**Background**
A young packaging-machinery firm has warehouses waiting for its first semi-automatic rotary arm pallet stretch wrapper. These sites ship tall or unstable loads that cannot be spun. The load stands still, an arm turns round it, and a film carriage on the arm climbs. About 40 machines a year are planned.

**Goals**
- Wrap loads up to 1,200 x 1,200 mm and 2,300 mm high with the pallet, set down up to 100 mm off centre.
- Finish a full-height cycle within two minutes.
- Lap the film at least 50 mm below the top of a 144 mm pallet.
- Cover at least 2.7 m for each metre of film drawn from the roll.
- Let one person load the roll without lifting its lower edge above 850 mm.

**Constraints**
- Film roll: 20 kg, 500 mm web, 76 mm core, 250 mm outside diameter.
- The load stands on the site's own table, 100 mm high, which fits inside an 1,800 mm circle.
- Concrete floor; no wall or ceiling to fix to. Room: 3.2 x 4.2 m of floor, 4.1 m high. Trucks need three open sides.
- Whole machine at most 700 kg, erected with a forklift.
- 400 V three-phase, 1,400 W, IP54 electrics, dry indoor hall.
- Ten years at 100 loads a day.
- There is no fence. If the arm's leading side meets a person, it must stop before any rigid part reaches them, pushing with less than 75 N. A descending carriage must stop on meeting an obstacle, and may drop no more than 50 mm if its lift fails. EN 415-6 applies.
- Early users will ask for changes, so a change must not scrap tooling. Site fitters must be able to replace worn parts with hand tools and trade stock.

The designer's answer:

**What the brief asks of the structure**

A 1,200 mm square load has its corners 849 mm from the centre, or 949 mm when set down 100 mm off. I estimate arm, mast, carriage and full roll at 193 kg, with their centre 0.9 m from the pivot. That is a 1.7 kNm moment which goes round with every turn. Ten years at 100 loads a day, 250 days a year and 16 turns a load makes 4 million turns, so the fixed frame is a fatigue structure, while the arm carries its own weight steadily.

**Decisions**

1. **One braced column behind the load.** A portal would have to span the 2,820 mm swept circle, and its second column would close a truck side. A bare column loads the floor hard: about 6 kNm over anchors 256 mm apart pulls some 12 kN on each of two studs. Two legs at 45 degrees, with braces up to 2,055 mm, move the pull to four toe anchors about 770 mm from the tipping edge, some 2 kN each. The column is 180 x 180 x 6 mm S235 tube, 1,600 mm from the pivot.

2. **A boom clamped to the column.** Six long M16 bolts and three straps hold it without holes in the column, so its height is set on site to suit the floor. The boom is a 180 mm box of 5 mm plate. The turning moment swings its root stress by 1.7 kNm / 199 cm³ = 9 MPa either way. A bulkhead between the bearing pads keeps the box square, and the chain hatch is round because each turn also twists the boom.

3. **A hollow shaft in two flange bearing units.** Their races are 268 mm apart, so the arm's weight puts 1.7 kNm / 0.268 m = 6.3 kN on each, and the chain's pull comes on top. The shaft is 60 mm with a 30 mm bore for cables: 1.7 kNm / 19.9 cm³ = 86 MPa in S355, and steady, since the load turns with the shaft.

4. **Arm drive beside the pivot.** A solid-shaft gearbox on the axis would block the cables. A 0.55 kW gearmotor, 280 Nm at 18 rpm, drives through a duplex chain, 15 to 27 teeth. That gives 10 rpm and 490 Nm rated. A one-second start needs about 220 kg m² x 1.05 rad/s² = 230 Nm, plus some 70 Nm of film pull.

5. **Mast of two tubes with the lift chain between them.** The mast stands 1,175 mm out. The innermost moving part then passes at 1,051 mm, 102 mm clear of an off-centre load. Two 60 x 60 x 3 mm tubes leave a 24 mm gap that shields the chain front and back. Beside a single tube the whole chain would lie open.

6. **Lift motor inside the arm's end.** On the carriage it would add 8 kg to lift; at the mast's foot it would take the bumper's room. It gives 63 Nm / 22.9 mm = 2,750 N, rated 2,500 N, against about 785 N of carriage and roll. The rest covers guide friction. Speed is 55 mm/s.

7. **Carriage balanced across the mast.** The roll stands 235 mm to one side and the slow stretch roller 236 mm to the other. Acetal blocks and pads guide it sideways; two wheels run on the mast's front face.

8. **Geared stretch rollers.** Friction braking alone would stretch the film unevenly as the roll shrinks. Gears of 68 and 22 teeth fix the ratio at 3.09. The fast roller feeds 1.19 m/s; the worst corner draws 0.949 m x 1.05 rad/s = 1.00 m/s. A sprung dancer roller sets the motor's speed as the corners pass.

9. **People near the arm.** A hoop on a rail leads the mast at ankle height and opens a safety switch in its first 4 mm. The spring pushes back with 15 to 48 N. A trip plate under the carriage's whole base, the roll and the slanted roller's yoke opens two more switches. If the lift chain goes slack, its anchor swings a hook into a ladder of 30 mm pitch in the mast.

10. **Cables.** Sixteen turns one way rule out a wound cable. A 24-way slip ring feeds the arm through the shaft, and a cable carrier of 55 mm bend radius feeds the carriage.

**Making, at 40 a year**

- Frame, arm, mast and carriage: sawn tube and laser-cut S235 or S355, some bent, then welded and painted. A change is a new cutting file.
- Covers and cabinet housing: DC01 sheet, laser cut, bent where the shape needs it, and powder coated.
- Shaft, journals, axles and roll post: turned. Gears: C45, hobbed.
- Slide blocks: milled acetal. Bumper: aluminium, to keep the mass that strikes low.
- Roller sleeves: NBR vulcanised on their tubes and turned true. They are the only parts that need a mould of our own.
- Bought: gearmotors, bearings, chains, slip ring, switchgear, rail and runner blocks.

**Assembly**

1. Anchor the stand.
2. Build the boom with bearings, shaft, drive and slip ring; hoist it and clamp it.
3. Bolt the arm, with its lift drive, under the shaft flange.
4. Build the carriage on the bench, fit it round the mast, add the bumper, and bolt the mast under the arm.
5. Link the lift chain to its anchor above the carriage, then lower the anchor to its pivot.
6. Mount and wire the cabinet; load a roll.

**Service**

- The arm chain is tensioned by a take-up bolt and reached through a 100 mm hatch.
- The lift drive draws out of the arm's end while the mast hangs.

**Check against the brief**

Four changes called for below are not yet in the model that follows: gearbox, scanners, second catch and the hoop's soft front. All four hold up its release.

- Load plan: met, 102 mm clear at the worst corner, and 53 mm with the hoop pushed fully in.
- Load height: met. The film's top edge reaches 2,472 mm; the load ends at 2,400 mm.
- Cycle: met by calculation for the wrapping, 16 turns at 10 rpm = 96 s of 120 s. Tying on and cutting by hand have the other 24 s; to be timed.
- Film lap: 244 - 182 = 62 mm at the full web. Stretched film narrows, and more than 12 mm a side would miss the target, and the carriage would then have to reach lower; to be tested. On a bare floor the film would miss the pallet, so such a site needs a plinth.
- Film yield: 3.09 by gearing; slip to be tested.
- Roll loading: met, 735 mm over the post, of 850 mm.
- Roll size and mass: met; the post and cones take the 76 mm core, the 510 mm rollers the 500 mm web, a 250 mm roll clears the guard rod by 18 mm, and the lift's 785 N includes its 20 kg.
- Room: met, 2,820 x 3,750 mm of 3,200 x 4,200 and 3,650 mm high of 4,100, with three sides open when the arm parks under the boom.
- Mass: estimated 590 kg with a roll, of 700 kg (stand 205, boom 115, fixed drive parts and cabinet 75, turning parts 193); to be weighed with the changes fitted. Erection by forklift isn't shown: how the forks hold the boom at 3 m has to be worked out.
- Supply: 400 V met. The motors total 0.98 kW, leaving 0.42 kW for losses and controls; to be measured. IP54 to be tested.
- Ten years: to be tested, above all the boom's welds, the chains and the arm's gearbox, which takes 7 Nm x 76 = 532 Nm at each emergency stop against 280 Nm rated. It must give way to a gearbox whose maker allows 532 Nm at every emergency stop. That one may be heavier and larger, so its room beside the slip ring's cables is to be checked.
- Bumper push: spring 48 N at most, of 75 N, but missed on impact. Stopping the hoop's 2 kg or so from 1.3 m/s takes 1.7 J, or 23 mm of give at 75 N, which bare aluminium lacks. The hoop needs a soft front that gives more; impact to be tested with it.
- Bumper stop: the arm turns 1.05 rad/s x 35 ms + 120 J / 950 Nm = 0.163 rad. At the nose that takes about 195 of 210 mm. This leaves room for only some 12 ms more delay, and the weight of the scanners and second catch will use up part of that, so it is to be tested with them fitted. A leg nearer than about 1.2 m to the pivot meets the hoop's slanting inner shoulder, which would have to slide further than 210 mm: missed there. A slower arm helps only in part, so this must be settled before first use.
- The hoop feels only what stands at ankle height. Someone leaning in above it is not protected; this must be settled in the EN 415-6 assessment. For this and for the leg near the pivot, safety laser scanners on the arm must watch the whole width of the path ahead of the hoop, from the floor to above head height, and stop the arm before contact. Each sees only a flat plane, so their number has to be worked out, and how far ahead they must look follows from their delay, the arm's stopping angle and the pace of someone walking toward it.
- Carriage obstacle stop: to be tested under the trip plate, above all at its outer edges. A full roll overhangs the carriage's base by up to 68 mm, and the slanted roller's yoke does so by 39 mm at the side and 27 mm toward the pallet, so the plate is wider than the base and lies under both. Beside the roll it keeps to the roll's round edge, as a square corner would reach a leg before the arm stops.
- Carriage drop: if the chain breaks, one 30 mm pitch plus the hook's throw; to be tested. If the lift's brake slips, the chain stays taut and the hook does not act: missed there. A second catch must hold the carriage whenever the lift motor is off, at any speed and without the chain; its drop has to be worked out and tested against the 50 mm.
- Changes: met but for the sleeves' one simple mould, which a new roller size could scrap: missed there. The rubber maker must be asked for sleeves wound and cured without a mould.
- Repair: missed in part. Bearings, chains and guide wheels are trade stock, but the rubber rollers, gears, acetal slides and the acetal cones that brake the roll must come from us as spares. Question to the buyer: is it enough if sites keep a set of these four in stock? Hand tools alone won't change the arm's bearings, as a forklift must hold the arm; may sites use one?
- The operator still ties on and cuts the film by hand. I accept that for a semi-automatic machine.

design.py (build123d, millimetres) builds the pieces and their assembly, and ends with product, the parts list, where each made piece names the folder of its shop programs. Its other words: bodies: what moves as one, the first standing still; joins: how the copies of a body hold; joints: a tree, each at 0 in the pose drawn; stops: copies that meet at the end of a range; couples: gears, screws, belts and cables; followers: pushed along until they touch; springs: their two ends; cables: drawn only; order: each copy with the way it comes from, and how far; show: about six seconds of the product at work; stands: false if it is held, hung or bolted down; mounted: what a wall, door or bench holds; yearly: how many are made in a year; spec: the ratings, loads, sizes and flows of such a product; drives: what moves each axis; tools: tool points with their payload. Part 1 of 5:

FILE: design.py
"""Rotary arm pallet stretch wrapper: a braced column, a boom, an arm that turns round the pallet, and a film carriage that climbs the arm's mast."""

import functools
import re
from math import acos, asin, atan, atan2, cos, degrees, hypot, pi, radians, sin, tan

from build123d import *


def polar(radius, angle, centre=(0, 0)):
    return centre[0] + radius * cos(radians(angle)), centre[1] + radius * sin(radians(angle))


def grid(xs, ys):
    return [(x, y) for y in ys for x in xs]


def both(size):
    return -size, size


def shifted(points, by):
    return [(x + by[0], y + by[1]) for x, y in points]


def pitch_radius(chain, teeth):
    return chain["pitch"] / sin(pi / teeth) / 2


def half_rim(chain):
    return max(chain["rows"]) + chain["tooth"] / 2


# ---- Standards
PITCH = {3: 0.5, 4: 0.7, 5: 0.8, 6: 1, 8: 1.25, 10: 1.5, 12: 1.75, 16: 2}
CLEAR = {3: 3.4, 4: 4.5, 5: 5.5, 6: 6.6, 8: 9, 10: 11, 12: 13.5, 16: 17.5}
WASHER = {6: (6.4, 12, 1.6), 8: (8.4, 16, 1.6), 10: (10.5, 20, 2), 12: (13, 24, 2.5), 16: (17, 30, 3)}
CLINCH_HOLE = {3: 4.2, 4: 5.4, 6: 8.7}  # for self-clinching nuts and standoffs
RIVET_NUT_D, RIVET_NUT_L = 9, 14  # M6, with a flush head
POST_GROOVE, HOOK_H = 6, 10  # spring anchor posts
PLUNGER_D, PLUNGER_COLLAR, PLUNGER_NECK = 6, 9, 3  # the safety switches' plungers
CHAIN_10B = dict(pitch=15.875, roller=10.16, plate=14.7, width=36.2, tooth=9, rows=both(8.3))  # ISO 606, duplex
CHAIN_06B = dict(pitch=9.525, roller=6.35, plate=8.2, width=13.5, tooth=5.2, rows=[0], pin=3.28)  # ISO 606
GLAND_M25 = dict(d=25, thread=9, flats=30, height=30, cable=14)
GLAND_M12 = dict(d=12, thread=8, flats=16, height=20, cable=7)
PRESS, BEARING_PRESS = 0.03, 0.01  # the interference of bushes and dowels, and of ball bearing rings that turn
SHEET, SHEET_R, RELIEF = 2, 2, 1  # covers and cabinet: thickness, inside bend radius, corner relief
STRAP, STRAP_R, STOUT = 4, 4, 6  # small brackets; those that a hand can lean on are stout

# ---- Stand. The arm's axis is the origin, and the column stands toward +y.
COLUMN, COLUMN_WALL, COLUMN_R, COLUMN_Y, COLUMN_TOP = 180, 6, 12, 1600, 3560
CAP_T, FOOT_T, FOOT = 5, 15, 310
COLUMN_ANCHORS, ANCHOR_STUD = grid(both(128), both(128)), 42
LEG_W, LEG_H, LEG_WALL, LEG_R, LEG_L, LEG_SPLAY = 80, 100, 4, 8, 930, 45
LEG_TOP = FOOT_T + LEG_H
BRACE_D, BRACE_LEAN, BRACE_Y = 100, 20, 854
LINK_H, LINK_Z = 80, 2055
BRACE_L = (LINK_Z - LEG_TOP) / cos(radians(BRACE_LEAN))
KNEE_Y = BRACE_Y - BRACE_L * sin(radians(BRACE_LEAN))
KNEE_MITRE = degrees(atan2(LINK_H, BRACE_D / cos(radians(BRACE_LEAN)) - LINK_H * tan(radians(BRACE_LEAN))))
TOE_W, TOE_H, TOE_T, TOE_FOOT_L = 200, 175, 10, 120
TOE_ANCHORS = grid(both(72), [-60])
VENT_D, VENT_AT = 6, 90  # welded tubes breathe through one hole
RAIL, RAIL_WALL, RAIL_R, RAIL_ZS = 40, 3, 6, (1178, 1672)

# ---- Boom
BOOM, BOOM_WALL, BOOM_R, BOOM_Z, BOOM_TIP = 180, 5, 11, 2980, -198
BOOM_TOP, BOOM_MID = BOOM_Z + BOOM, BOOM_Z + BOOM / 2
ROOT_T, ROOT_W, ROOT_H, ROOT_Z, STRAP_H = 15, 264, 780, 3175, 70
BOOM_ROOT = COLUMN_Y - COLUMN / 2 - ROOT_T
CLAMP_XS, CLAMP_ZS = both(108), (-337, 0, 337)
GUSSET_T, GUSSET_Y, GUSSET_NOSE, GUSSET_SLOPE, GUSSET_COVER_Y = 5, 286, 16, 14.5, 720
LUG, LUG_T, LUG_HOLE = 26, 6, 14  # tapped lugs in the corners of an open tube end
TIP_SCREWS = grid(both(BOOM / 2 - BOOM_WALL - LUG_HOLE), both(BOOM / 2 - BOOM_WALL - LUG_HOLE))
BOOM_GLANDS_TOP, BOOM_GLANDS_UNDER, SIGNAL_GLANDS = grid([0], (215, 175)), grid(both(22), [1410]), [(0, 140), (-58, 1410)]
BULKHEAD_Y, BULKHEAD_T, BULKHEAD_SNIPE = 80, 6, 10  # between the bearing pads, just behind the arm sprocket
BULKHEAD_NOTCH, BULKHEAD_NOTCH_XS = (36, 50, 5), both(59)  # for the runs of the arm chain: width, depth, corner
CABLE_GUARD, CABLE_GUARD_Y, CABLE_GUARD_H = (40, 120, 3, 6), 182, 55  # width, length, wall, corner
HATCH_D, HATCH_AT, HATCH_LAP, HATCH_SCREWS = 100, (345, 3085), 16, grid(both(58), both(58))  # in the far side; round, since each turn of the arm twists the boom
HOME_AT, HOME_H, HOME_SCREWS, HOME_GLANDS = (50, 185), 30, grid([0], both(18)), grid([58], (300, 1410))

# ---- A1: hub and arm drive
PAD, PAD_T, SHAFT_HOLE = 200, 15, 80
HUB_FLANGE, HUB_FLANGE_T, HUB_BODY, HUB_H, HUB_RING, HUB_RING_Z = 175, 18, 135, 48, 76, (4, 69)  # UCF212
HUB_BOLTS, HUB_GRUB_Z = grid(both(71.5), both(71.5)), 59
HUB_DOWELS, HUB_DOWEL, HUB_DOWEL_IN = grid([0], both(79)), 8, 12
SHAFT_D, SHAFT_BORE, SHAFT_FOOT_D, SHAFT_NECK_D, SHAFT_Z, SHAFT_TOP = 60, 30, 68, 55, 2881, 3315
SHAFT_HEAD_D, SHAFT_HEAD_H, WELD_BEVEL, SPACER_D = 78, 6, 6, 70
SEAT_PLAY = 0.02  # h7, in bearing inserts with grub screws
SHAFT_SHOULDER, SHAFT_THREAD = BOOM_Z - PAD_T - HUB_RING_Z[1], (3268, 3290)
COLLAR_Z, COLLAR_H, COLLAR_HUB, COLLAR_D, COLLAR_RIM = BOOM_TOP + PAD_T + HUB_RING_Z[1], 32, 78, 140, 12
SPIGOT_D, SPIGOT_L, SPIGOT_GRUB_Z = 40, 30, 3303  # slip ring spigot, h10
RING_Z, RING_H, RING_GLAND_Z, RING_SIGNAL_X = 3322, 328, 32, 21
STAY_AT, STAY_D, STAY_L = (90, 90), 12, 175
ARM_TEETH, DRIVE_TEETH, DRIVE_Y, WHEEL_TOP = 27, 15, 372, 3143  # 68 links
WHEEL_HUB, WHEEL_L, WHEEL_GRUB_Z, HUB_KEY = 90, 70, 42, (18, 11, 63, 7)  # key: width, height, length, depth in the shaft (DIN 6885)
CHAIN_Z, WHEEL_UNDER, SPACER_Z = WHEEL_TOP - half_rim(CHAIN_10B), WHEEL_TOP - WHEEL_L, BOOM_Z - PAD_T - HUB_RING_Z[0]
DRIVE_Z, DRIVE_SHAFT, DRIVE_HUB, DRIVE_FEET, DRIVE_KEY = 3170, 35, 59, 90, (10, 8, 63, 5)
DRIVE_SLOT, TAKE_UP, PINION_WASHER, DRIVE_GLAND_Y = 92, 16, (13.5, 44, 4), -111
DRIVE_BOLTS = grid(both(55), (50, 140))
MOTOR_PLATE_W, MOTOR_PLATE_T, MOTOR_PLATE_H, MOTOR_FOOT_L, MOTOR_PAD_T = 160, 15, 160, 150, 15
MOTOR_PLATE_Y, MOTOR_FOOT_Z = DRIVE_Y + DRIVE_FEET, BOOM_TOP + MOTOR_PAD_T
MOTOR_FOOT_BOLTS = grid(both(50), (55, 118))
TAKE_UP_Y, TAKE_UP_Z = 660, 3215

# ---- Arm
ARM_POSE, ARM_W, ARM_H, ARM_WALL, ARM_R, ARM_Z, ARM_TAIL, ARM_END = 4, 140, 180, 5, 10, 2700, -132, 1255
ARM_TOP, ARM_MID = ARM_Z + ARM_H, ARM_Z + ARM_H / 2
ARM_BOLTS, SLEEVE_D, SLEEVE_WALL, SLEEVE_HOLE, ARM_CABLE_HOLE = grid(both(46), (48, -92)), 20, 3, 20.25, 50
FLANGE_T, FLANGE_Y, CLAMP_T = 15, (-116, 72), 8
FLANGE_BORE, FLANGE_SEAT, FLANGE_SEAT_H = SHAFT_FOOT_D + 0.4, SHAFT_HEAD_D + 0.4, SHAFT_Z + SHAFT_HEAD_H - ARM_TOP
ARM_END_SCREWS = grid(both(ARM_W / 2 - ARM_WALL - LUG_HOLE), both(ARM_H / 2 - ARM_WALL - LUG_HOLE))
ARM_GLAND, BUMPER_GLAND = (47, 1046), (53, 1080)
ARM_VENTS, ARM_VENT_D, BRAKE_RELEASE = grid(range(640, 741, 20), (-40, -20, 0, 20)), 10, (800, -22)  # in the far side, at the lift motor's fan and brake
CAP_VENTS, CAP_VENT = grid([0], range(-24, 49, 12)), (90, 6)
FLAG_H, FLAG_L, FLAG_W, FLAG_SCREWS = 62, 44, 30, grid([-38], both(12))  # it passes 8 under the home switch
BOX, BOX_D, LID_D, BOX_SPACER, BOX_HOLE = 186, 74, 20, 75, (0, 35, 56)
BOX_STRIP_SCREWS, LID_SEAL, LID_SEAL_T, LID_Z = grid(both(38), [-25]), BOX + 4, 7, SHEET + WASHER[6][2] + BOX_SPACER

# ---- A2: mast and lift. Mast sizes run from the middle of the mast, +y away from the pallet.
MAST_R, MAST, MAST_WALL, MAST_CORNER, MAST_GAP = 1175, 60, 3, 6, 24
MAST_FACE, MAST_TUBE_Y = MAST + MAST_GAP / 2, (MAST + MAST_GAP) / 2
MAST_PAD_T, MAST_FLANGE_T, MAST_FLANGE_L, MAST_Z, MAST_FOOT_T = 15, 12, 160, 125, 10
FOOT_UNDER = MAST_Z - MAST_FOOT_T
MAST_TOP = ARM_Z - MAST_PAD_T - MAST_FLANGE_T
MAST_BOLTS, CHAIN_SLOT = grid(both(51), both(60)), (66, 22)
RIB, RIB_H, RIB_T, RIB_YS = 36, 50, 5, both(28)
TIE_Y, TIE_H, TIE_T, TIE_ZS = both(26), 80, 5, (900, 1500, 2100)
LIFT, LIFT_TEETH, LIFT_Z, LIFT_PITCHES, IDLER_AXLE = 1800, 15, 2768, 557, 10  # the anchor takes 16 of the pitches
IDLER_Z = LIFT_Z - (LIFT_PITCHES - LIFT_TEETH) / 2 * CHAIN_06B["pitch"]
LIFT_R = pitch_radius(CHAIN_06B, LIFT_TEETH)
CRADLE_T, CRADLE_R, CRADLE_W, CRADLE_Y, CRADLE_H, CRADLE_LIP = 6, 8, 116, -50, 116, (40, 56)
CRADLE_SCREWS, CRADLE_ACCESS, CAP_SCREWS = grid(both(46), both(14)), 13, [(0, -45)]
LIFT_FLANGE, LIFT_PILOT, LIFT_SHAFT, LIFT_HUB, LIFT_HUB_L = 100, 56, 16, 34, 26
LIFT_BOLTS, LIFT_KEY, LIFT_GRUB_Z = grid(both(30), both(30)), (5, 5, 20, 3), 15
LIFT_PLUG_Y, LIFT_PLUG_D, LIFT_PLUG_L, LIFT_BOX_ZS = -76, 23, 55, (-235, -150)
# The fall catch. The anchor's sizes run from its pivot
CATCH_AT, CATCH_SWING, CATCH_PIN, CATCH_GAP, CATCH_LUG, CATCH_LUG_TS = (-52, 625), 5, 10, 10, (10, 44), (6, 10)
SHOULDER_L, KEY_HOLE = CATCH_LUG_TS[0] + CATCH_GAP, 7  # the pivot screw, and the hole in the guide post by which a key reaches it
ANCHOR_T, ANCHOR_HOLE, ANCHOR_END, ANCHOR_PINS = 8, 3.35, 4.5, (-10, -10 + 16 * CHAIN_06B["pitch"])
ANCHOR_BACK, ANCHOR_TAIL, CATCH_POST_Z, CATCH_SLOT_Z = [(18, 128), (18, 90), (-17, 10)], 53, 580, 604
HOOK_Z, HOOK = 120, [(0, -24), (0, 0), (7, -4), (7, -2), (-1, 13)]  # as it lies in the ladder, from its throat
CATCH_SPRING = dict(outer=14.2, wire=1.8, coils=3, free=21, fitted=15)  # 110 N: a third of what the empty carriage holds against it
LADDER_X, LADDER_T, LADDER_PITCH, LADDER_WINDOW, LADDER_END = -4, 4, 30, (12, 20), 40
LADDER_ZS = range(CATCH_AT[1] + HOOK_Z + 3 - LADDER_PITCH, CATCH_AT[1] + HOOK_Z + LIFT + LADDER_PITCH, LADDER_PITCH)
FORK_W, FORK_T, FORK_GAP, FORK_ZS, FORK_SEAT = MAST_GAP - 0.6, 24, 15, (-48, 12), -34
BUFFER_D, BUFFER_H, BUFFER_AT, STOP_Y, STOP_T = 25, 15, (-55, 0), 90, 8
LIMIT_Y, LIMIT_ZS, LIMIT_GAP, LIMIT_FLAG, LIMIT_SHORT = -57, (500, 560), 7, (16, 50, 5), 5  # the lift stops this far short of its buffers
DUCT, DUCT_WALL, DUCT_AT, DUCT_Z, DUCT_TOP, DUCT_BRACKET_ZS, DUCT_BRACKET_H = 35, 2, (118, -107), 190, 2610, (374, 2585), 40
DUCT_BACK, DUCT_SCREW_Y, DUCT_LEG_Y, DUCT_PILOT, DUCT_R = DUCT_AT[1] + DUCT / 2, -59, -50, 3.3, 3
DUCT_SCREW_STEPS = both(11)
DUCT_MAST_SCREWS = [(DUCT_SCREW_Y, z + dz) for dz, z in grid(DUCT_SCREW_STEPS, DUCT_BRACKET_ZS)]
CARRIER_T, CARRIER_W, CARRIER_LINK, CARRIER_R, CARRIER_BEND_Z, CARRIER_END_Z = 24, 33, 30, 55, 220, 255
CARRIER_BAND = 1.5  # the back strip on which the fixed run lies
CARRIER_X = DUCT_AT[0] - DUCT / 2 - CARRIER_BAND - CARRIER_T / 2
CARRIER_TOP, CARRIER_LINKS, CARRIER_SCREW_Z = 2590, 48, 2600  # the upper links never bend

# ---- Bumper. The arm stops in 195 mm at the hoop: 120 J against the brake's 950 Nm, and 35 ms until it closes.
HOOP_AT, HOOP_R, HOOP_T, HOOP_H, HOOP_Z, HOOP_LEGS, HOOP_SPLAY = (400, -10), 178, 4, 45, 80, (330, 360), 15
HOOP_SCREWS, PEG_ANGLE, PEG_D = (52, 160), 5, 10
BUMPER_TRAVEL, TRACK_Y, TRACK_L, TRACK_W, TRACK_T, TRACK_H = 210, 50, 340, 33, 9.3, 17  # a wide profile rail, size 17
TRACK_SCREWS, TRACK_SEAT = shifted(grid(range(-160, 161, 40), both(9)), (0, TRACK_Y)), 4
RUNNERS, RUNNER, RUNNER_SCREWS = grid((66, 136), [TRACK_Y]), (51, 50, 14.5), grid(both(7.5), both(14.5))
BAR_XS, BAR_T, BAR_TAIL_W, BUMPER_STOP = (38, 176), 10, 20, 10
BAR_TOP = FOOT_UNDER - TRACK_H
BAR_Z = BAR_TOP - BAR_T
BUMPER_STOP_AT = (BAR_XS[0] - BUMPER_TRAVEL - BUMPER_STOP / 2, TRACK_Y)
BUFFER_LUG_AT, BUFFER_LUG_W, BUFFER_LUG_ZS = (BAR_XS[1] + BUFFER_H, TRACK_Y, BAR_Z + BAR_T / 2), 30, (-13, 27)  # the hoop springs back onto a rubber buffer
BUMPER_POSTS = grid((-72, 170), [95])
BUMPER_SPRING = dict(outer=13, wire=1.3, coils=110, stretch=90)  # 15 to 48 N
BUMPER_SWITCH_AT, BUMPER_SWITCH, BUMPER_SWITCH_SCREWS = (18, -36), (30, 44, 14), grid(both(10), [-22])
BUMPER_PLUNGER_Z, BUMPER_ROLLER, BUMPER_LIFT = FOOT_UNDER - 8, 10, 5
RAMP_Y, RAMP_W, RAMP_T, RAMP_ANGLE, RAMP_SCREWS = -24, 10, 12, 30, grid((60, 155), [-19])
MAST_FOOT = [(-72, -80), (45, -80), (BUFFER_LUG_AT[0], 25), (BUFFER_LUG_AT[0], 108), (120, 108), (40, 82), (-72, 82), (-190, 68), (-190, 32), (-72, 10)]

# ---- Carriage, in mast sizes
BASE_Z, BASE_T, DECK_Z, DECK_T, COVER_TOP = MAST_Z + BUFFER_H, 8, 722, 6, 810
BASE_TOP, DECK_TOP = BASE_Z + BASE_T, DECK_Z + DECK_T
CAR_H, CAR_MID = DECK_Z - BASE_TOP, (DECK_Z + BASE_TOP) / 2
SLIDE_T, SLIDE_H, SLIDE_ZS, SLIDE_Y, SLIDE_OUTER = 8, 44, (230, 670), (36, 100), 58
SLIDE_JAW_Y, SLIDE_RELIEF = -47, (7, (-33, 35))  # the long jaw, and the room in it for the mast's ties
SLIDE_PLAY, SLIDE_BACK_PLAY, PAD_SINK = 0.5, 1.5, 1  # beside one tube, across both welded tubes, and over the pads' screws
SIDE_X, SIDE_T, POST = -MAST / 2 - SLIDE_PLAY - SLIDE_T, 5, 20
CAR_LEFT, CAR_RIGHT, CAR_FRONT, CAR_BACK, CAR_KNEE, CAR_CHAMFER = -388, SIDE_X, -105, 170, 70, 28  # the right edge passes the limit flags
DECK = [(CAR_LEFT, CAR_FRONT), (CAR_RIGHT, CAR_FRONT), (CAR_RIGHT, CAR_BACK), (CAR_LEFT + (CAR_BACK - CAR_KNEE) * tan(radians(CAR_CHAMFER)), CAR_BACK), (CAR_LEFT, CAR_KNEE)]
ROLL_TONGUE = [(CAR_RIGHT, 84), (60, 84), (150, -20), (150, -112), (292, -112), (292, 100), (222, CAR_BACK)]
POST_X, GUIDE_D, GUIDE_ZS, SLIDE_POST_Y, SLIDE_BOLTS = SIDE_X - POST / 2, 40, (357, 607), 86, both(11)
GUIDE_Y = -MAST_FACE - GUIDE_D / 2
PAD_Y, PAD_W, PAD_SCREWS = -32, 28, both(11)
WALL_T, WALL_RETURN, WALL_LEDGE, WALL_WING, WALL_SCREWS = 3, 18, 34, 100, grid([CAR_LEFT + 22], (-55, 25))
DECK_POST_SCREWS = [(POST_X, GUIDE_Y), (POST_X, SLIDE_POST_Y)]
CARRIER_END_SCREWS = both(9)
GUARD_AT, GUARD_D = (172, -95), 20
BASE_RIB_X, BASE_RIB_Y, BASE_RIB_T, BASE_RIB_H = (-300, 215), 165, 10, 20
TRIP_T, TRIP_STROKE, TRIP_HOLE, TRIP_WASHER = 3, 9, 10.5, (6.4, 18, 1.6)
TRIP_Z = BASE_Z - TRIP_STROKE - TRIP_T
TRIP_YOKE = (-430, -380), (-135, -15)  # the plate's part under the slanted roller's yoke
TRIP_POSTS = [(-340, -30), (-75, -88), (-345, 100), (-70, 135), (272, -50), (225, 140)]
TRIP_SWITCHES, TRIP_SWITCH, TRIP_SWITCH_SCREWS, SWITCH_SINK = [(-170, 20), (225, -35)], (44, 26, 20), grid(both(16), [0]), 5
# The pallet stands on the site's table, 100 high, so the lowest turns of film lap its deck by 60
ROLL_AT, ROLL_D, ROLL_H, ROLL_CORE, ROLL_Z = (235, 45), 250, 500, 76, 177  # machine film: 500 web on a 76 core
ROLL_POST_D, ROLL_POST_L, CONE_FOOT_D, CONE_D, CONE_T, CONE_PLUG, CONE_L = 25, 582, 60, 96, 12, 20, 55
BRAKE_WASHER, BRAKE_CAP = (26, 44, 1.5), (8.4, 40, 2)
BRAKE_Z, ROLL_POST_TOP = 2 * ROLL_Z + ROLL_H - BASE_TOP, BASE_TOP + ROLL_POST_L
BRAKE_SPRING = dict(outer=33, wire=3, coils=2.5, free=32.5, fitted=ROLL_POST_TOP - BRAKE_Z - BRAKE_WASHER[2])  # 120 N, which holds the film back with 15 N or more
KNOB_AT, STAY_FOOT, COVER_STAY_W, COVER_STAY_T, COVER_STAY_R = (-215, 65), (-366, -320), 30, 8, 12
COVER_STAY_SCREWS = grid([-346], (57, 73))
COVER_EARS, EAR_W = [(CAR_LEFT, -85, 0), (CAR_RIGHT, -88, 0), (CAR_RIGHT, SLIDE_POST_Y, 0), (-200, CAR_BACK, 90)], 20  # x, y, turn: the cover rests on four ears of the deck
WALL_SLOT_AT, WALL_SLOT = (20, 372), (105, 28)

# ---- A3: film feed
MODULE, GEAR_FACE, GEAR_HUB_WALL, GEAR_L, GEAR_Z, BACKLASH = 2, 15, 10, 30, 732, 0.2
GEAR_TOP = GEAR_Z + GEAR_L
GEAR_END = GEAR_TOP - 0.5  # the shafts end short, so that the end screws clamp the gears
MOTOR_TEETH, SLOW_TEETH, FAST_TEETH, MOTOR_ANGLE, FAST_ANGLE = 52, 68, 22, -3, 125  # stretch: 68 / 22 - 1 = 209%
KEYWAY_PLAY = 0.02  # JS9
FILM_SHAFT, FILM_COLLAR, FILM_KEY = 20, 25, (6, 6, 28, 3.5)
# The film goes from the roll round the entry idler, 220 degrees round the slow roller and as far round the fast one, then by the dancer and two idlers to the load
SLOW_AT = (-236, 45)
FAST_AT = polar(MODULE * (SLOW_TEETH + FAST_TEETH) / 2, FAST_ANGLE, SLOW_AT)
FILM_MOTOR_AT = polar(MODULE * (SLOW_TEETH + MOTOR_TEETH) / 2, MOTOR_ANGLE, SLOW_AT)
FAST_TURN, SLOW_TURN = FAST_ANGLE + 180, FAST_ANGLE + 180 / SLOW_TEETH  # the gears stand tooth in gap
MOTOR_TURN = 180 + MOTOR_ANGLE - (0.5 - (MOTOR_ANGLE - SLOW_TURN) * SLOW_TEETH / 360 % 1) * 360 / MOTOR_TEETH
FILM_PILOT, FILM_BOLTS, FILM_BOX_ANGLE = 50, [polar(40, 45 + 90 * k) for k in range(4)], -115
ROLLER_D, ROLLER_CORE, ROLLER_WALL, ROLLER_L, ROLLER_Z, PLUG_D, PLUG_L = 70, 60, 5, 510, 172, 51, 16
JOURNAL_D, JOURNAL_COLLAR, SEAT_D, GEAR_KEY = 17, 22, 15, (5, 5, 22, 3)
UNIT_H, UNIT_T, UNIT_BOLTS, UNIT_HOLE, UNIT_GRUB_Z = 21.5, 7, grid(both(28), [0]), 26, 18  # KFL003
IDLER_D, IDLER_BORE, IDLER_L, IDLERS_AT = 25, 17, 510, [(-286, -68), (-335, -72), (-225, 135)]  # the last is the entry idler
BALL_BEARING, AXLE_D, SHORT_AXLE_L = (10, 19, 5), 12, 535  # 6800
AXLE_PLAY, AXLE_FLOAT = 0.02, 0.5  # the inner rings slide on their f7 seats, and the upper one floats as the tube warms or cools
CLIP_T, CLIP_D, CLIP_GAP, CLIP_GROOVE = 1, 12.8, 1.5, (9.6, 1.1)  # DIN 471 for a shaft of 10
AXLE_SHOULDERS, CLIP_ZS = (BALL_BEARING[2], IDLER_L - BALL_BEARING[2] - AXLE_FLOAT), (-CLIP_T, IDLER_L + AXLE_FLOAT)
DANCER_AT, DANCER_LEVER, DANCER_SWING, LEVER_W, LEVER_T, LEVER_Z = (-149, -80), 100, 12, 24, 5, 155
IDLER_Z0 = LEVER_Z + LEVER_T + (SHORT_AXLE_L - IDLER_L) / 2
UPPER_LEVER_Z = LEVER_Z + LEVER_T + SHORT_AXLE_L
PIVOT_D, PIVOT_SEAT, PIVOT_BAR, PIVOT_FLATS, BUSH_D, BUSH_L = 12, 15, 18, 9, 14, 6
CAM_Z, CAM_T, CAM_R, CAM_THROW, CAM_POST = DECK_TOP + 2 * HOOK_H, 8, 32, 16, (0, 38)
STOP_PIN, STOP_REACH, DANCER_POST_AT = 8, 70, (-258, -42)
DANCER_SPRING = dict(outer=18, wire=2.8, coils=24, stretch=23)  # 170 to 230 N, which holds the film at 38 to 75 N
SENSOR_Z, SENSOR_D, SENSOR_L, SENSOR_BRACKET = 750, 18, 50, (40, 39, 34)  # bracket: width, height, foot
SENSOR_FOOT_SCREWS, SENSOR_REACH, PHOTOCELL_L = grid(both(14), [24]), (19, 49), 66
CAM_SENSOR_AT, PHOTOCELL_AT, DECK_CABLE_HOLE = (-92, -64), (-293, -52), (-66, -26, 28)
JUNCTION_AT, JUNCTION_SIZE, JUNCTION_SCREWS = (-115, 134), (140, 52, 18), grid(both(64), [0])  # on the deck
JUNCTION_PORTS, JUNCTION_ENTRY, PORT_D, SENSOR_PLUG = grid((-44, -19, 6, 31), both(13)), (52, 0), 12, (15, 34)
FEED_KEY_AT, FEED_KEY = (-135, 754), (54, 32, 1.5)
YOKE_AT, YOKE_LEAN, YOKE_W, YOKE_STAND, YOKE_SCREWS = (-75, 435), 9, 28, 26, (-80, 220)

# ---- Cabinet. Its sizes run from the middle of its back's lower edge, x to the operator's right.
CAB_W, CAB_H, CAB_D, CAB_Z, CAB_Y, CAB_RETURN = 310, 930, 230, 785, 312, 22
DOOR_D, DOOR_GAP, DOOR_SWING, SEAL_T, SEAL_W = 26, 4.5, 90, 6, 6
SEAL_INSET, DOOR_FRAME_W = 8, 16
BOSS_D, BOSS_L = 25, LEG_W / 2 + STRAP
CAB_BOSSES = [(122, RAIL_ZS[1] - CAB_Z), (122, RAIL_ZS[0] - CAB_Z), (-58, RAIL_ZS[0] - CAB_Z)]
CAB_STAY_SCREW, CAB_STAY_X, CAB_STAY_H, CAB_STAY_Z = (-125, 28), (-360, -105), 50, 18
CAB_STAY_SLOTS = ((-320, 50), (-272, 26))  # middle and length
ROOF_GLANDS, ROOF_SMALL_GLANDS, FLOOR_GLAND = grid((0, 44), [-120]), [(40, -74), (22, -92)], (0, -170)
HINGE_ZS, HINGE_H, HINGE_REACH, HINGE_SCREWS = (200, 730), 50, 14, both(15)
HINGE_AT = (CAB_W / 2 + 5, -CAB_D - DOOR_GAP / 2)
LOCK_AT, PANEL_HOLE, PANEL_THREAD = (-111, 461), 22.5, 22  # IEC 60947-5-1 panel holes
PANEL_W, PANEL_ZS, BUTTON_PLATE_ZS, PANEL_LAP, PANEL_SCREW_IN = 180, (533, 823), (353, 530), 13, 6
PANEL_SEAL_T, PANEL_GAP, FOIL_T = 1.5, 1.2, 0.25
KEYPAD_SCREWS = grid(both(PANEL_W / 2 - PANEL_SCREW_IN), (PANEL_ZS[0] + PANEL_SCREW_IN, sum(PANEL_ZS) / 2, PANEL_ZS[1] - PANEL_SCREW_IN))
BUTTON_PLATE_SCREWS = grid(both(PANEL_W / 2 - PANEL_SCREW_IN), (BUTTON_PLATE_ZS[0] + PANEL_SCREW_IN, BUTTON_PLATE_ZS[1] - PANEL_SCREW_IN))
PANEL_SCREWS = KEYPAD_SCREWS + BUTTON_PLATE_SCREWS
DISPLAY_XS = (-56, -19, 19, 56)
KEYS = grid(DISPLAY_XS, (775, 706)) + grid((-29, 0, 29), [631]) + grid((-29, 0, 29, 58), [583])
DISPLAYS, DISPLAY_SIZE, KEY_CAP, LAMP_AT = grid(DISPLAY_XS, [674]), (25, 19), 10, (-58, 583)
BUTTONS, POWER_LAMP_AT, STOP_BUTTON_AT = grid((-48, 0, 48), [460]), (-48, 403), (48, 403)
PLUG_AT, RESET_AT, MAIN_SWITCH_AT = (0, 269), (0, 195), (0, 126)
BOARD_W, BOARD_H, BOARD_T, BOARD_Z, BOARD_STAND = 146, 244, 1.6, 678, 10
BOARD_SCREWS, BOARD_PLUG_X = grid(both(66), (-114, -28, 62, 114)), 36
PLATE_W, PLATE_H, PLATE_STAND, PLATE_SCREWS = 252, 860, 22, grid(both(110), (55, 850))
INVERTERS, INVERTER_H, INVERTER_SCREWS = grid((-80, 0, 80), [745]), 142, grid([0], both(78))
DIN_RAIL_L, DIN_RAIL_ZS, DIN_RAIL_SCREWS = 240, (560, 380, 130), both(112)  # EN 60715 top-hat rail, 35 x 7.5
RESISTOR_AT, RESISTOR_SCREWS = (0, 250), grid(both(84), [0])
BOX_EARTH, FLOOR_EARTH, DOOR_EARTH, CARRIAGE_EARTH, LUG_REACH = (-66, -25), (90, -130), (100, 80), (-68, 310), 18
ARM_EARTH, OUTER_EARTH, STAND_EARTH = (-7, -100), (-115, -30), (-190, 22)
LID_EARTH, BOND_X, BOOM_EARTH_Z, COLUMN_EARTH_Z = (-66, 40), 32, 2812, 2730
LOOM_Z, LOOM_DOOR_Z, LOOM_AT, LOOM_STEP, LOOM_STAND = 520, 560, (158, 110), 9, 6.5  # the door loom's clamps
SWITCHGEAR = {  # x, rail, width, height, depth
    "Power supply": (-82, 0, 40, 125, 110), "Controller": (2, 0, 110, 90, 75), "Safety relay": (84, 0, 45, 100, 115),
    "Main breaker": (-75, 1, 54, 85, 70), "Control breaker": (-30, 1, 18, 85, 70), "Contactor": (15, 1, 45, 77, 86), "Terminal strip": (0, 2, 196, 50, 45)}
CONTACTOR_STEP, MAINS_PLUG_AT, PLUG_SIZE = 55, (130, 2080), 66

# ---- Frames and directions
UP, DOWN, EAST, WEST, NORTH, SOUTH = (0, 0, 1), (0, 0, -1), (1, 0, 0), (-1, 0, 0), (0, 1, 0), (0, -1, 0)
UPRIGHT = Rot(90, 0, 0)  # stands a flat piece up, its face toward -y
WORLD = Location()
LEFT = Pos(-COLUMN / 2, COLUMN_Y) * Rot(0, 0, LEG_SPLAY)
RIGHT = Pos(COLUMN / 2, COLUMN_Y) * Rot(0, 0, -LEG_SPLAY)
ARM = Rot(0, 0, ARM_POSE)
MAST_AT = ARM * Pos(0, MAST_R)
TAIL = ARM * Pos(0, ARM_TAIL, ARM_MID) * UPRIGHT
ELBOW = ARM * Pos(0, ARM_END, ARM_MID) * Rot(0, 0, 180) * UPRIGHT
TIP = Pos(0, BOOM_TIP, BOOM_MID) * UPRIGHT
UPPER_HUB, LOWER_HUB = Pos(0, 0, BOOM_TOP + PAD_T), Pos(0, 0, BOOM_Z - PAD_T) * Rot(0, 180, 0)
DRIVE = Pos(0, DRIVE_Y, DRIVE_Z)
LIFT_AXIS = MAST_AT * Pos(0, 0, LIFT_Z) * Rot(-90, 0, 0)
IDLER_AXIS = MAST_AT * Pos(0, 0, IDLER_Z) * Rot(-90, 0, 0)
FAST, SLOW, FILM_MOTOR = (MAST_AT * Pos(*at) for at in (FAST_AT, SLOW_AT, FILM_MOTOR_AT))
DANCER = MAST_AT * Pos(*DANCER_AT)
FLIP = Rot(0, 180, 0)
CATCH = MAST_AT * Pos(CATCH_AT[0], 0, CATCH_AT[1])
HATCH_FRAME = Plane((BOOM / 2, *HATCH_AT), x_dir=NORTH, z_dir=EAST).location
YOKE = MAST_AT * Pos(CAR_LEFT, *YOKE_AT) * Rot(-YOKE_LEAN, 0, 0)
CAB = LEFT * Pos(-BOSS_L, CAB_Y, CAB_Z) * Rot(0, 0, -90)
DOOR = CAB * Pos(0, -CAB_D - DOOR_GAP - DOOR_D) * UPRIGHT
PANEL = DOOR * Pos(0, 0, PANEL_GAP + SHEET)
BOARD = PANEL * Pos(0, 0, -BOARD_STAND)
PLATE = CAB * Pos(0, -PLATE_STAND - SHEET) * UPRIGHT


# ======== Features that many pieces share ========
BASED = (Align.CENTER, Align.CENTER, Align.MIN)
CUT = Mode.SUBTRACT


def holes(points, d):
    """Round holes in the open sketch."""
    with Locations(*points):
        Circle(d / 2, mode=CUT)


def panel(xs, ys, corner=0, mode=Mode.ADD):
    """A rectangle between two xs and two ys, in the open sketch."""
    with Locations((sum(xs) / 2, sum(ys) / 2)):
        RectangleRounded(xs[1] - xs[0], ys[1] - ys[0], corner, mode=mode) if corner else Rectangle(xs[1] - xs[0], ys[1] - ys[0], mode=mode)


def block(xs, ys, zs, mode=Mode.ADD):
    with Locations((sum(xs) / 2, sum(ys) / 2, sum(zs) / 2)):
        Box(abs(xs[1] - xs[0]), abs(ys[1] - ys[0]), abs(zs[1] - zs[0]), mode=mode)


def boss(at, along, d, length, mode=Mode.ADD):
    with Locations(Plane(at, z_dir=along)):
        Cylinder(d / 2, length, align=BASED, mode=mode)


def drill(at, along, d, depth):
    boss(at, along, d, depth, CUT)


def tap(at, along, size, depth):
    """A blind tapped hole: the thread, four pitches of core hole, and the drill's point."""
    core, floor = size - PITCH[size], depth + 4 * PITCH[size]
    drill(at, along, size, depth)
    drill(at, along, core, floor)
    with Locations(Plane(at, z_dir=along).offset(floor)):
        Cone(core / 2, 0, core / 2 / tan(radians(59)), align=BASED, mode=CUT)


def countersink(at, along, size, depth, sink=0):
    """A clearance hole with the seat of an ISO 10642 head, sunk so far under the face."""
    head = 2.24 * size + 2 * sink
    drill(at, along, CLEAR[size], depth)
    with Locations(Plane(at, z_dir=along)):
        Cone(head / 2, CLEAR[size] / 2, (head - CLEAR[size]) / 2, align=BASED, mode=CUT)


def hexagon(flats, zs, mode=Mode.ADD):
    with BuildSketch(Plane.XY.offset(zs[0])) as sketch:
        RegularPolygon(flats / 2, 6, major_radius=False)
    extrude(sketch.sketch, amount=zs[1] - zs[0], mode=mode)


def turned(*steps, mode=Mode.ADD):
    """Revolves the outline (diameter, z), ... about z."""
    with BuildSketch(Plane.XZ) as sketch:
        with BuildLine():
            Polyline([(d / 2, z) for d, z in steps], close=True)
        make_face()
    revolve(sketch.sketch, Axis.Z, mode=mode)


def box_section(width, height, wall, corner):
    with BuildSketch() as sketch:
        RectangleRounded(width, height, corner)
        RectangleRounded(width - 2 * wall, height - 2 * wall, corner - wall, mode=CUT)
    return sketch.sketch


def lying(section, ys):
    """Extrudes a section along y."""
    extrude(Plane.XZ.offset(-ys[0]) * section, amount=ys[1] - ys[0], dir=NORTH)


def saw_off(at, toward):
    split(bisect_by=Plane(at, z_dir=toward), keep=Keep.BOTTOM)


def inset(points, by):
    """The corners of an anticlockwise outline, moved in by the same distance from each side."""
    corners = [Vector(p) for p in points]
    sides = [(b - a).normalized() for a, b in zip(corners, corners[1:] + corners[:1])]
    normals = [Vector(-side.Y, side.X) for side in sides]
    return [tuple(p + (m + n) * (by / (1 + m.dot(n))))[:2] for p, m, n in zip(corners, normals[-1:] + normals, normals)]


def folded(points, t, r):
    """The section of a strip of thickness t whose middle follows the points, with inside bend radius r."""
    line = [Vector(p) for p in points]
    sides = [(b - a).normalized() for a, b in zip(line, line[1:])]
    normals = [Vector(-side.Y, side.X) for side in sides]
    mitres = [(m + n) * (t / 2 / (1 + m.dot(n))) for m, n in zip(normals[:1] + normals, normals + normals[-1:])]
    with BuildSketch() as sketch:
        Polygon([p - m for p, m in zip(line, mitres)] + [p + m for p, m in zip(line, mitres)][::-1], align=None)
        for p, m, a, b in zip(line[1:], mitres[1:], sides, sides[1:]):
            inward = m if a.cross(b).Z > 0 else -m
            fillet(sketch.vertices().sort_by_distance(p + inward)[0], r)
            fillet(sketch.vertices().sort_by_distance(p - inward)[0], r + t)
    return sketch.sketch


def flange(a, b, t, r, straight, angle=90, ears=(0, 0)):
    """Bends a wall down from the edge a-b of an anticlockwise blank that lies under z = 0. Ears close the corners."""
    along = Vector(b) - Vector(a)
    plane = Plane(b, x_dir=along.normalized().cross(Vector(UP)), z_dir=-along)
    centre, end = (0, -t - r), 90 - angle
    with BuildSketch(plane) as bend:
        with BuildLine():
            outer, inner = CenterArc(centre, r + t, end, angle), CenterArc(centre, r, end, angle)
            Line(outer @ 0, inner @ 0)
            Line(outer @ 1, inner @ 1)
        make_face()
    with BuildSketch(plane.offset(-ears[1])) as wall:
        with Locations(Pos(polar(r, end, centre)) * Rot(0, 0, -angle)):
            Rectangle(straight, t, align=Align.MIN)
    extrude(bend.sketch, amount=along.length, dir=plane.z_dir)
    extrude(wall.sketch, amount=along.length + sum(ears), dir=plane.z_dir)


def tray(outline, depth):
    """A sheet tray with this outside outline: its face on z = 0, its walls down to -depth, its corners welded."""
    base, inner = inset(outline, SHEET + SHEET_R), inset(outline, SHEET)
    with BuildSketch() as blank:
        Polygon(base, align=None)
    extrude(blank.sketch, amount=SHEET, dir=DOWN)
    for k in range(len(base)):
        along = (Vector(base[k]) - Vector(base[k - 1])).normalized()
        ears = [abs((Vector(inner[j]) - Vector(base[j])).dot(along)) + RELIEF - 0.2 for j in (k - 1, k)]
        flange(Vector(base[k - 1]) + along * RELIEF, Vector(base[k]) - along * RELIEF, SHEET, SHEET_R, depth - SHEET - SHEET_R, ears=ears)


def rectangle(xs, ys):
    return [(xs[0], ys[0]), (xs[1], ys[0]), (xs[1], ys[1]), (xs[0], ys[1])]


def key_seat(key, shaft_d, z):
    """A round-ended key seat in the -y side of a shaft, its middle at z."""
    width, _, length, depth = key
    with BuildSketch(Plane.XZ.offset(shaft_d / 2 - depth)) as sketch:
        with Locations((0, z)):
            SlotOverall(length, width, rotation=90)
    extrude(sketch.sketch, amount=depth + 1, mode=CUT)


def keyway_reach(key, shaft_d):
    return shaft_d / 2 - key[3] + key[1] + 0.3


def keyed_bore(key, shaft_d, zs):
    """A bore with its keyway toward -y."""
    drill((0, 0, zs[0]), UP, shaft_d, zs[1] - zs[0])
    block(both(key[0] / 2), (-keyway_reach(key, shaft_d), 0), zs, CUT)


def gear_outline(teeth):
    """Involute teeth of 20 degrees, one of them on +x."""
    pitch = MODULE * teeth / 2
    base, tip, root = pitch * cos(radians(20)), pitch + MODULE, pitch - 1.25 * MODULE
    roll = lambda r: degrees(tan(acos(base / r)) - acos(base / r))
    half = lambda r: 90 / teeth - degrees(BACKLASH / 2 / pitch) + roll(pitch) - roll(max(r, base))
    radii = [max(base, root) + (tip - max(base, root)) * k / 4 for k in range(5)]
    with BuildSketch() as sketch:
        with BuildLine():
            for k in range(teeth):
                middle, gap = 360 * k / teeth, 360 * (k + 0.5) / teeth
                for side in both(1):
                    Spline([polar(r, middle + side * half(r)) for r in radii])
                    if root < base:
                        Line(polar(root, middle + side * half(base)), polar(base, middle + side * half(base)))
                ThreePointArc(polar(tip, middle - half(tip)), polar(tip, middle), polar(tip, middle + half(tip)))
                ThreePointArc(polar(root, middle + half(root)), polar(root, gap), polar(root, middle + 360 / teeth - half(root)))
        make_face()
    return sketch.sketch


# ======== Stand ========
def make_column():
    with BuildPart() as part:
        extrude(box_section(COLUMN, COLUMN, COLUMN_WALL, COLUMN_R), amount=COLUMN_TOP - CAP_T - FOOT_T)
    return part.part


def make_column_foot():
    with BuildPart() as part:
        with BuildSketch():
            RectangleRounded(FOOT, FOOT, 15)
            holes(COLUMN_ANCHORS, CLEAR[16])
            holes([(0, 0)], 40)  # vent and drain
        extrude(amount=FOOT_T)
    return part.part


def make_column_cap():
    with BuildPart() as part:
        with BuildSketch():
            RectangleRounded(COLUMN - COLUMN_WALL, COLUMN - COLUMN_WALL, COLUMN_R - COLUMN_WALL / 2)
        extrude(amount=CAP_T)
    return part.part


def mitre_to_column():
    saw_off((0, 0, 0), polar(1, -LEG_SPLAY))


def make_leg():
    with BuildPart() as part:
        lying(box_section(LEG_W, LEG_H, LEG_WALL, LEG_R), (-LEG_W, LEG_L))
        mitre_to_column()
        drill((LEG_W / 2, 2 * VENT_AT, 0), WEST, VENT_D, LEG_WALL)
    return part.part


def make_brace():
    with BuildPart() as part:
        extrude(Pos(0, 0, -BRACE_D) * box_section(LEG_W, BRACE_D, LEG_WALL, LEG_R), amount=BRACE_L + 2 * BRACE_D)
        saw_off((0, 0, 0), (0, *polar(1, -90 - BRACE_LEAN)))
        saw_off((0, 0, BRACE_L), (0, *polar(1, 90 + KNEE_MITRE - BRACE_LEAN)))
        drill((0, -BRACE_D / 2, VENT_AT), NORTH, VENT_D, LEG_WALL)
    return part.part


def make_left_link():
    with BuildPart() as part:
        lying(box_section(LEG_W, LINK_H, LEG_WALL, LEG_R), (-LEG_W, KNEE_Y + LINK_H))
        mitre_to_column()
        saw_off((0, KNEE_Y, 0), (0, *polar(1, KNEE_MITRE - 90)))
    return part.part


def make_right_link():
    with BuildPart() as part:
        add(make_left_link())
        mirror(about=Plane.YZ, mode=Mode.REPLACE)
    return part.part


def make_toe_foot():
    with BuildPart() as part:
        with BuildSketch():
            panel(both(TOE_W / 2 + 5), (TOE_T + 8 - TOE_FOOT_L, TOE_T + 8), 12)
            holes(TOE_ANCHORS, CLEAR[16])
        extrude(amount=FOOT_T)
    return part.part


def make_toe_plate():
    with BuildPart() as part:
        with BuildSketch():
            panel(both(TOE_W / 2), (0, TOE_H))
            fillet(vertices().group_by(Axis.Y)[-1], 90)
        extrude(amount=TOE_T)
    return part.part


def rail(z):
    """A cabinet rail from the column to the brace's inner face."""
    reach = BRACE_Y - BRACE_D / 2 / cos(radians(BRACE_LEAN)) - (z - LEG_TOP) * tan(radians(BRACE_LEAN)) - RAIL / 2
    with BuildPart() as part:
        lying(box_section(RAIL, RAIL, RAIL_WALL, RAIL_R), (-RAIL, reach + RAIL))
        mitre_to_column()
        saw_off((0, reach, 0), (0, *polar(1, BRACE_LEAN)))
        drill((0, VENT_AT, -RAIL / 2), UP, VENT_D, RAIL_WALL)
    return part.part


def make_lower_rail():
    return rail(RAIL_ZS[0])


def make_upper_rail():
    return rail(RAIL_ZS[1])


def make_cabinet_boss():
    with BuildPart() as part:
        turned((0, 0), (BOSS_D, 0), (BOSS_D, BOSS_L - 1), (BOSS_D - 2, BOSS_L), (0, BOSS_L))
        tap((0, 0, BOSS_L), DOWN, 8, 18)
    return part.part


def make_cabinet_stay():
    with BuildPart() as part:
        with BuildSketch():
            panel(CAB_STAY_X, (CAB_STAY_Z - CAB_STAY_H / 2, CAB_STAY_Z + CAB_STAY_H / 2), 3)
            holes([CAB_STAY_SCREW], CLEAR[8])
            for x, length in CAB_STAY_SLOTS:
                with Locations((x, CAB_STAY_Z)):
                    SlotOverall(length, CLEAR[10], mode=CUT)
        extrude(amount=STRAP)
    return part.part


# ======== Boom ========
def make_boom_channel():
    side, under = BOOM / 2 - BOOM_WALL / 2, -BOOM / 2
    with BuildPart() as part:
        lying(folded([(-side, BOOM / 2), (-side, -side), (side, -side), (side, BOOM / 2)], BOOM_WALL, BOOM_R - BOOM_WALL), (BOOM_TIP, BOOM_ROOT))
        for points, d in (([(0, 0)], SHAFT_HOLE), (BOOM_GLANDS_UNDER, GLAND_M25["d"]), (HOME_GLANDS + SIGNAL_GLANDS[1:], GLAND_M12["d"]), (shifted(HOME_SCREWS, HOME_AT), 4)):
            for at in points:
                drill((*at, under), UP, d, BOOM_WALL)
        with BuildSketch(Plane.YZ.offset(BOOM / 2)):
            with Locations((HATCH_AT[0], HATCH_AT[1] - BOOM_MID)):
                Circle(HATCH_D / 2)
                with Locations(*HATCH_SCREWS):
                    Circle(6 / 2)
        extrude(amount=-BOOM_WALL, mode=CUT)
    return part.part


def make_boom_top():
    with BuildPart() as part:
        with BuildSketch():
            panel(both(BOOM / 2 - BOOM_WALL), (BOOM_TIP, BOOM_ROOT))
            holes([(0, 0)], SHAFT_HOLE)
            holes(BOOM_GLANDS_TOP, GLAND_M25["d"])
            holes(SIGNAL_GLANDS[:1], GLAND_M12["d"])
            with Locations((0, DRIVE_Y)):  # the drive sprocket passes here
                SlotCenterToCenter(TAKE_UP, DRIVE_SLOT, rotation=90, mode=CUT)
        extrude(amount=-BOOM_WALL)
    return part.part


def make_boom_bulkhead():  # keeps the boom square under the arm's moment, which goes round with each turn
    inside, (width, depth, corner) = BOOM - 2 * BOOM_WALL, BULKHEAD_NOTCH
    with BuildPart() as part:
        with BuildSketch():
            Rectangle(inside, inside)
            chamfer(vertices().group_by(Axis.Y)[0], BULKHEAD_SNIPE)
            with Locations(*grid(BULKHEAD_NOTCH_XS, [inside / 2])):
                RectangleRounded(width, 2 * depth, corner, mode=CUT)
        extrude(amount=-BULKHEAD_T)
    return part.part


def make_cable_guard():  # the cables rise in it between the runs of the arm chain
    with BuildPart() as part:
        extrude(box_section(*CABLE_GUARD), amount=CABLE_GUARD_H)
    return part.part


def make_hatch_cover():  # behind it the arm chain is laid on, tensioned and oiled
    with BuildPart() as part:
        with BuildSketch():
            RectangleRounded(HATCH_D + 2 * HATCH_LAP, HATCH_D + 2 * HATCH_LAP, 6)
            holes(HATCH_SCREWS, CLEAR[6])
        extrude(amount=SHEET)
    return part.part


def make_root_plate():
    with BuildPart() as part:
        with BuildSketch():
            RectangleRounded(ROOT_W, ROOT_H, 8)
            holes(grid(CLAMP_XS, CLAMP_ZS), CLEAR[16])
        extrude(amount=ROOT_T)
    return part.part


def make_clamp_strap():
    with BuildPart() as part:
        with BuildSketch():
            RectangleRounded(ROOT_W + 6, STRAP_H, 4)
            holes(grid(CLAMP_XS, [0]), CLEAR[16])
        extrude(amount=ROOT_T)
    return part.part


def gusset_height(y):
    return GUSSET_NOSE + (y - GUSSET_Y) * tan(radians(GUSSET_SLOPE))


def make_gusset():
    with BuildPart() as part:
        with BuildSketch(Plane.YZ):
            Polygon((0, 0), (BOOM_ROOT - GUSSET_Y, 0), (BOOM_ROOT - GUSSET_Y, gusset_height(BOOM_ROOT)), (0, GUSSET_NOSE), align=None)
        extrude(amount=GUSSET_T / 2, both=True)
    return part.part


def make_gusset_cover():
    length = (BOOM_ROOT - GUSSET_COVER_Y) / cos(radians(GUSSET_SLOPE)) - GUSSET_T * tan(radians(GUSSET_SLOPE))
    with BuildPart() as part:
        with BuildSketch():
            panel(both(BOOM / 2 - GUSSET_T), (0, length))
        extrude(amount=-GUSSET_T)
    return part.part


def make_bearing_pad():  # both pads are drilled in one jig after welding, so that the dowels line the bearings up
    with BuildPart() as part:
        with BuildSketch():
            RectangleRounded(PAD, PAD, 6)
            holes([(0, 0)], SHAFT_HOLE)
            holes(HUB_BOLTS, 16)
            holes(HUB_DOWELS, HUB_DOWEL - PRESS)
        extrude(amount=PAD_T)
    return part.part


def make_torque_stay():  # keeps the slip ring's housing from turning
    with BuildPart() as part:
        Cylinder(STAY_D / 2, STAY_L, align=BASED)
    return part.part

def make_motor_pad():
    with BuildPart() as part:
        with BuildSketch():
            panel(both(MOTOR_PLATE_W / 2 - 10), (0, MOTOR_FOOT_L), 5)
            holes(MOTOR_FOOT_BOLTS, 10)
        extrude(amount=MOTOR_PAD_T)
    return part.part


def make_motor_foot():  # its slots tension the arm chain
    with BuildPart() as part:
        with BuildSketch():
            panel(both(MOTOR_PLATE_W / 2), (0, MOTOR_FOOT_L))
            with Locations(*MOTOR_FOOT_BOLTS):
                SlotCenterToCenter(TAKE_UP, CLEAR[10], rotation=90, mode=CUT)
        extrude(amount=MOTOR_PLATE_T)
    return part.part


def make_motor_plate():
    foot_top = MOTOR_FOOT_Z + MOTOR_PLATE_T
    with BuildPart() as part:
        with BuildSketch():
            panel(both(MOTOR_PLATE_W / 2), (0, MOTOR_PLATE_H))
            holes(shifted(DRIVE_BOLTS, (0, DRIVE_Z - foot_top)), CLEAR[10])
            holes([(0, TAKE_UP_Z - foot_top)], 10)
        extrude(amount=MOTOR_PLATE_T)
    return part.part


def make_take_up_lug():
    with BuildPart() as part:
        with BuildSketch():
            panel(both(25), (0, TAKE_UP_Z - BOOM_TOP + 20))
            fillet(vertices().group_by(Axis.Y)[-1], 12)
            with Locations((0, TAKE_UP_Z - BOOM_TOP + 20)):
                SlotCenterToCenter(40, CLEAR[10], rotation=90, mode=CUT)
        extrude(amount=MOTOR_PAD_T)
    return part.part


def make_corner_lug():
    with BuildPart() as part:
        with BuildSketch():
            panel((LUG_HOLE - LUG, LUG_HOLE), (LUG_HOLE - LUG, LUG_HOLE))
            fillet(vertices().sort_by(Axis((0, 0, 0), (1, 1, 0)))[-1], BOOM_R - BOOM_WALL + 1)
            fillet(vertices().sort_by(Axis((0, 0, 0), (1, 1, 0)))[0], LUG - LUG_HOLE)
            holes([(0, 0)], 6)
        extrude(amount=-LUG_T)
    return part.part


def make_tip_cover():
    with BuildPart() as part:
        with BuildSketch():
            RectangleRounded(BOOM, BOOM, 4)
            holes(TIP_SCREWS, CLEAR[6])
        extrude(amount=SHEET)
    return part.part


# ======== Hub ========
def make_hollow_shaft():  # the flange lies on its head, which squares it and carries the arm; M60 x 2 for the KM12 locknut
    seat, shoulder, thread, top = SHAFT_D - SEAT_PLAY, SHAFT_SHOULDER - SHAFT_Z, SHAFT_THREAD[1] - SHAFT_Z, SHAFT_TOP - SHAFT_Z
    with BuildPart() as part:
        turned((SHAFT_BORE + 6, 0), (SHAFT_HEAD_D, 0), (SHAFT_HEAD_D, SHAFT_HEAD_H), (SHAFT_FOOT_D, SHAFT_HEAD_H),
               (SHAFT_FOOT_D, shoulder), (seat, shoulder), (seat, thread - 1.5), (SHAFT_D - 3, thread),
               (SHAFT_NECK_D, thread), (SHAFT_NECK_D, top - 1), (SHAFT_NECK_D - 2, top), (SPIGOT_D + 2, top), (SPIGOT_D, top - 1),
               (SPIGOT_D, top - SPIGOT_L), (SHAFT_BORE, top - SPIGOT_L), (SHAFT_BORE, 3))
        key_seat(HUB_KEY, SHAFT_D, WHEEL_TOP - WHEEL_L / 2 - SHAFT_Z)
        drill((0, -SHAFT_NECK_D / 2, SPIGOT_GRUB_Z - SHAFT_Z), NORTH, 6, SHAFT_NECK_D / 2)
    return part.part


def make_shaft_flange():  # its seat lies on the shaft's head; a flush seam fills the bevel on each side
    with BuildPart() as part:
        with BuildSketch():
            panel(both(ARM_W / 2 - 4), FLANGE_Y, 15)
            holes(ARM_BOLTS, 12)
        extrude(amount=FLANGE_T)
        turned((0, 0), (FLANGE_SEAT + 2 * WELD_BEVEL, 0), (FLANGE_SEAT, WELD_BEVEL), (FLANGE_SEAT, FLANGE_SEAT_H), (FLANGE_BORE, FLANGE_SEAT_H),
               (FLANGE_BORE, FLANGE_T - WELD_BEVEL), (FLANGE_BORE + 2 * WELD_BEVEL, FLANGE_T), (0, FLANGE_T), mode=CUT)
    return part.part


def make_sprocket_spacer():  # stands on the lower bearing's inner ring, and carries the arm sprocket in the chain's line
    return sleeve(SHAFT_D + 0.4, SPACER_D, (0, WHEEL_UNDER - SPACER_Z))


def make_thrust_collar():  # hangs the arm on the upper bearing and keeps dust out of it
    bore, rim = SHAFT_D + 0.3, COLLAR_H - COLLAR_RIM
    with BuildPart() as part:
        turned((bore + 1, 0), (COLLAR_HUB - 2, 0), (COLLAR_HUB, 1), (COLLAR_HUB, rim), (COLLAR_D - 2, rim), (COLLAR_D, rim + 1),
               (COLLAR_D, COLLAR_H - 1), (COLLAR_D - 2, COLLAR_H), (bore, COLLAR_H), (bore, 0.5))
    return part.part


# ======== Arm ========
def make_arm_tube():
    top, under = ARM_H / 2, -ARM_H / 2
    with BuildPart() as part:
        lying(box_section(ARM_W, ARM_H, ARM_WALL, ARM_R), (ARM_TAIL, ARM_END))
        drill((0, 0, top), DOWN, ARM_CABLE_HOLE, ARM_WALL)
        for at in ARM_BOLTS:
            drill((*at, top), DOWN, SLEEVE_HOLE, ARM_H)
        for at in shifted(FLAG_SCREWS, HOME_AT):
            drill((*at, top), DOWN, 4, ARM_WALL)
        for x in both(LIFT_R):
            drill((x, MAST_R, under), UP, CHAIN_SLOT[1], ARM_WALL)
        for at in shifted(CRADLE_SCREWS, (0, MAST_R)):
            drill((*at, under), UP, CLEAR[6], ARM_WALL)
        drill((*ARM_GLAND, under), UP, GLAND_M25["d"], ARM_WALL)
        drill((*BUMPER_GLAND, under), UP, GLAND_M12["d"], ARM_WALL)
        for at in ARM_VENTS + [BRAKE_RELEASE]:
            drill((ARM_W / 2, *at), WEST, ARM_VENT_D, ARM_WALL)
    return part.part


def make_arm_sleeve():  # keeps the bolts from crushing the arm
    with BuildPart() as part:
        with BuildSketch():
            Circle(SLEEVE_D / 2)
            holes([(0, 0)], SLEEVE_D - 2 * SLEEVE_WALL)
        extrude(amount=ARM_H)
    return part.part


def make_clamp_plate():
    with BuildPart() as part:
        with BuildSketch():
            panel(both(ARM_W / 2), FLANGE_Y, 4)
            holes(ARM_BOLTS, CLEAR[12])
        extrude(amount=CLAMP_T)
    return part.part


def mast_head_outline(bolt_hole, cradle_hole):
    with BuildSketch() as sketch:
        RectangleRounded(ARM_W, MAST_FLANGE_L, 5)
        SlotOverall(*CHAIN_SLOT, mode=CUT)
        holes(MAST_BOLTS, bolt_hole)
        holes(CRADLE_SCREWS, cradle_hole)
    return sketch.sketch


def make_mast_pad():
    with BuildPart() as part:
        extrude(mast_head_outline(12, CLEAR[6]), amount=MAST_PAD_T)
    return part.part


def make_lift_cradle():  # carries the lift gearmotor and the lower screw of the arm's cap
    floor, end, mid = ARM_Z + ARM_WALL, ARM_END - MAST_R, CRADLE_T / 2
    with BuildPart() as part:
        line = [(CRADLE_Y + mid, CRADLE_H), (CRADLE_Y + mid, mid), (end - mid, mid), (end - mid, CRADLE_LIP[1])]
        extrude(Plane.YZ * folded(line, CRADLE_T, CRADLE_R), amount=CRADLE_W / 2, both=True)
        for side in both(1):
            block((side * CRADLE_LIP[0] / 2, side * CRADLE_W), (end - 30, end), (0, CRADLE_H), CUT)
        with BuildSketch():
            SlotOverall(*CHAIN_SLOT)
            with Locations(*CRADLE_SCREWS):
                Circle(6 / 2)
        extrude(amount=CRADLE_T, mode=CUT)
        drill((0, CRADLE_Y, LIFT_Z - floor), NORTH, LIFT_PILOT + 0.4, CRADLE_T)
        for x, z in LIFT_BOLTS:
            drill((x, CRADLE_Y, LIFT_Z - floor + z), NORTH, CLEAR[6], CRADLE_T)
        for x, z in CAP_SCREWS:
            drill((x, end, ARM_MID - floor + z), SOUTH, 6, CRADLE_T)
    return part.part


def make_arm_cap():  # the lift motor's cooling air leaves by its slots
    with BuildPart() as part:
        with BuildSketch():
            RectangleRounded(ARM_W, ARM_H, ARM_R)
            holes(ARM_END_SCREWS[2:] + CAP_SCREWS, CLEAR[6])
            with Locations(*CAP_VENTS):
                SlotOverall(*CAP_VENT, mode=CUT)
        extrude(amount=SHEET)
    return part.part


def make_home_flag():
    with BuildPart() as part:
        line = [(FLAG_SCREWS[0][0] - 8, STRAP / 2), (-FLAG_W / 2, STRAP / 2), (-FLAG_W / 2, FLAG_H - STRAP / 2), (FLAG_W / 2, FLAG_H - STRAP / 2)]
        lying(folded(line, STRAP, STRAP_R), both(FLAG_L / 2))
        for at in FLAG_SCREWS:
            drill((*at, 0), UP, CLEAR[4], STRAP)
    return part.part
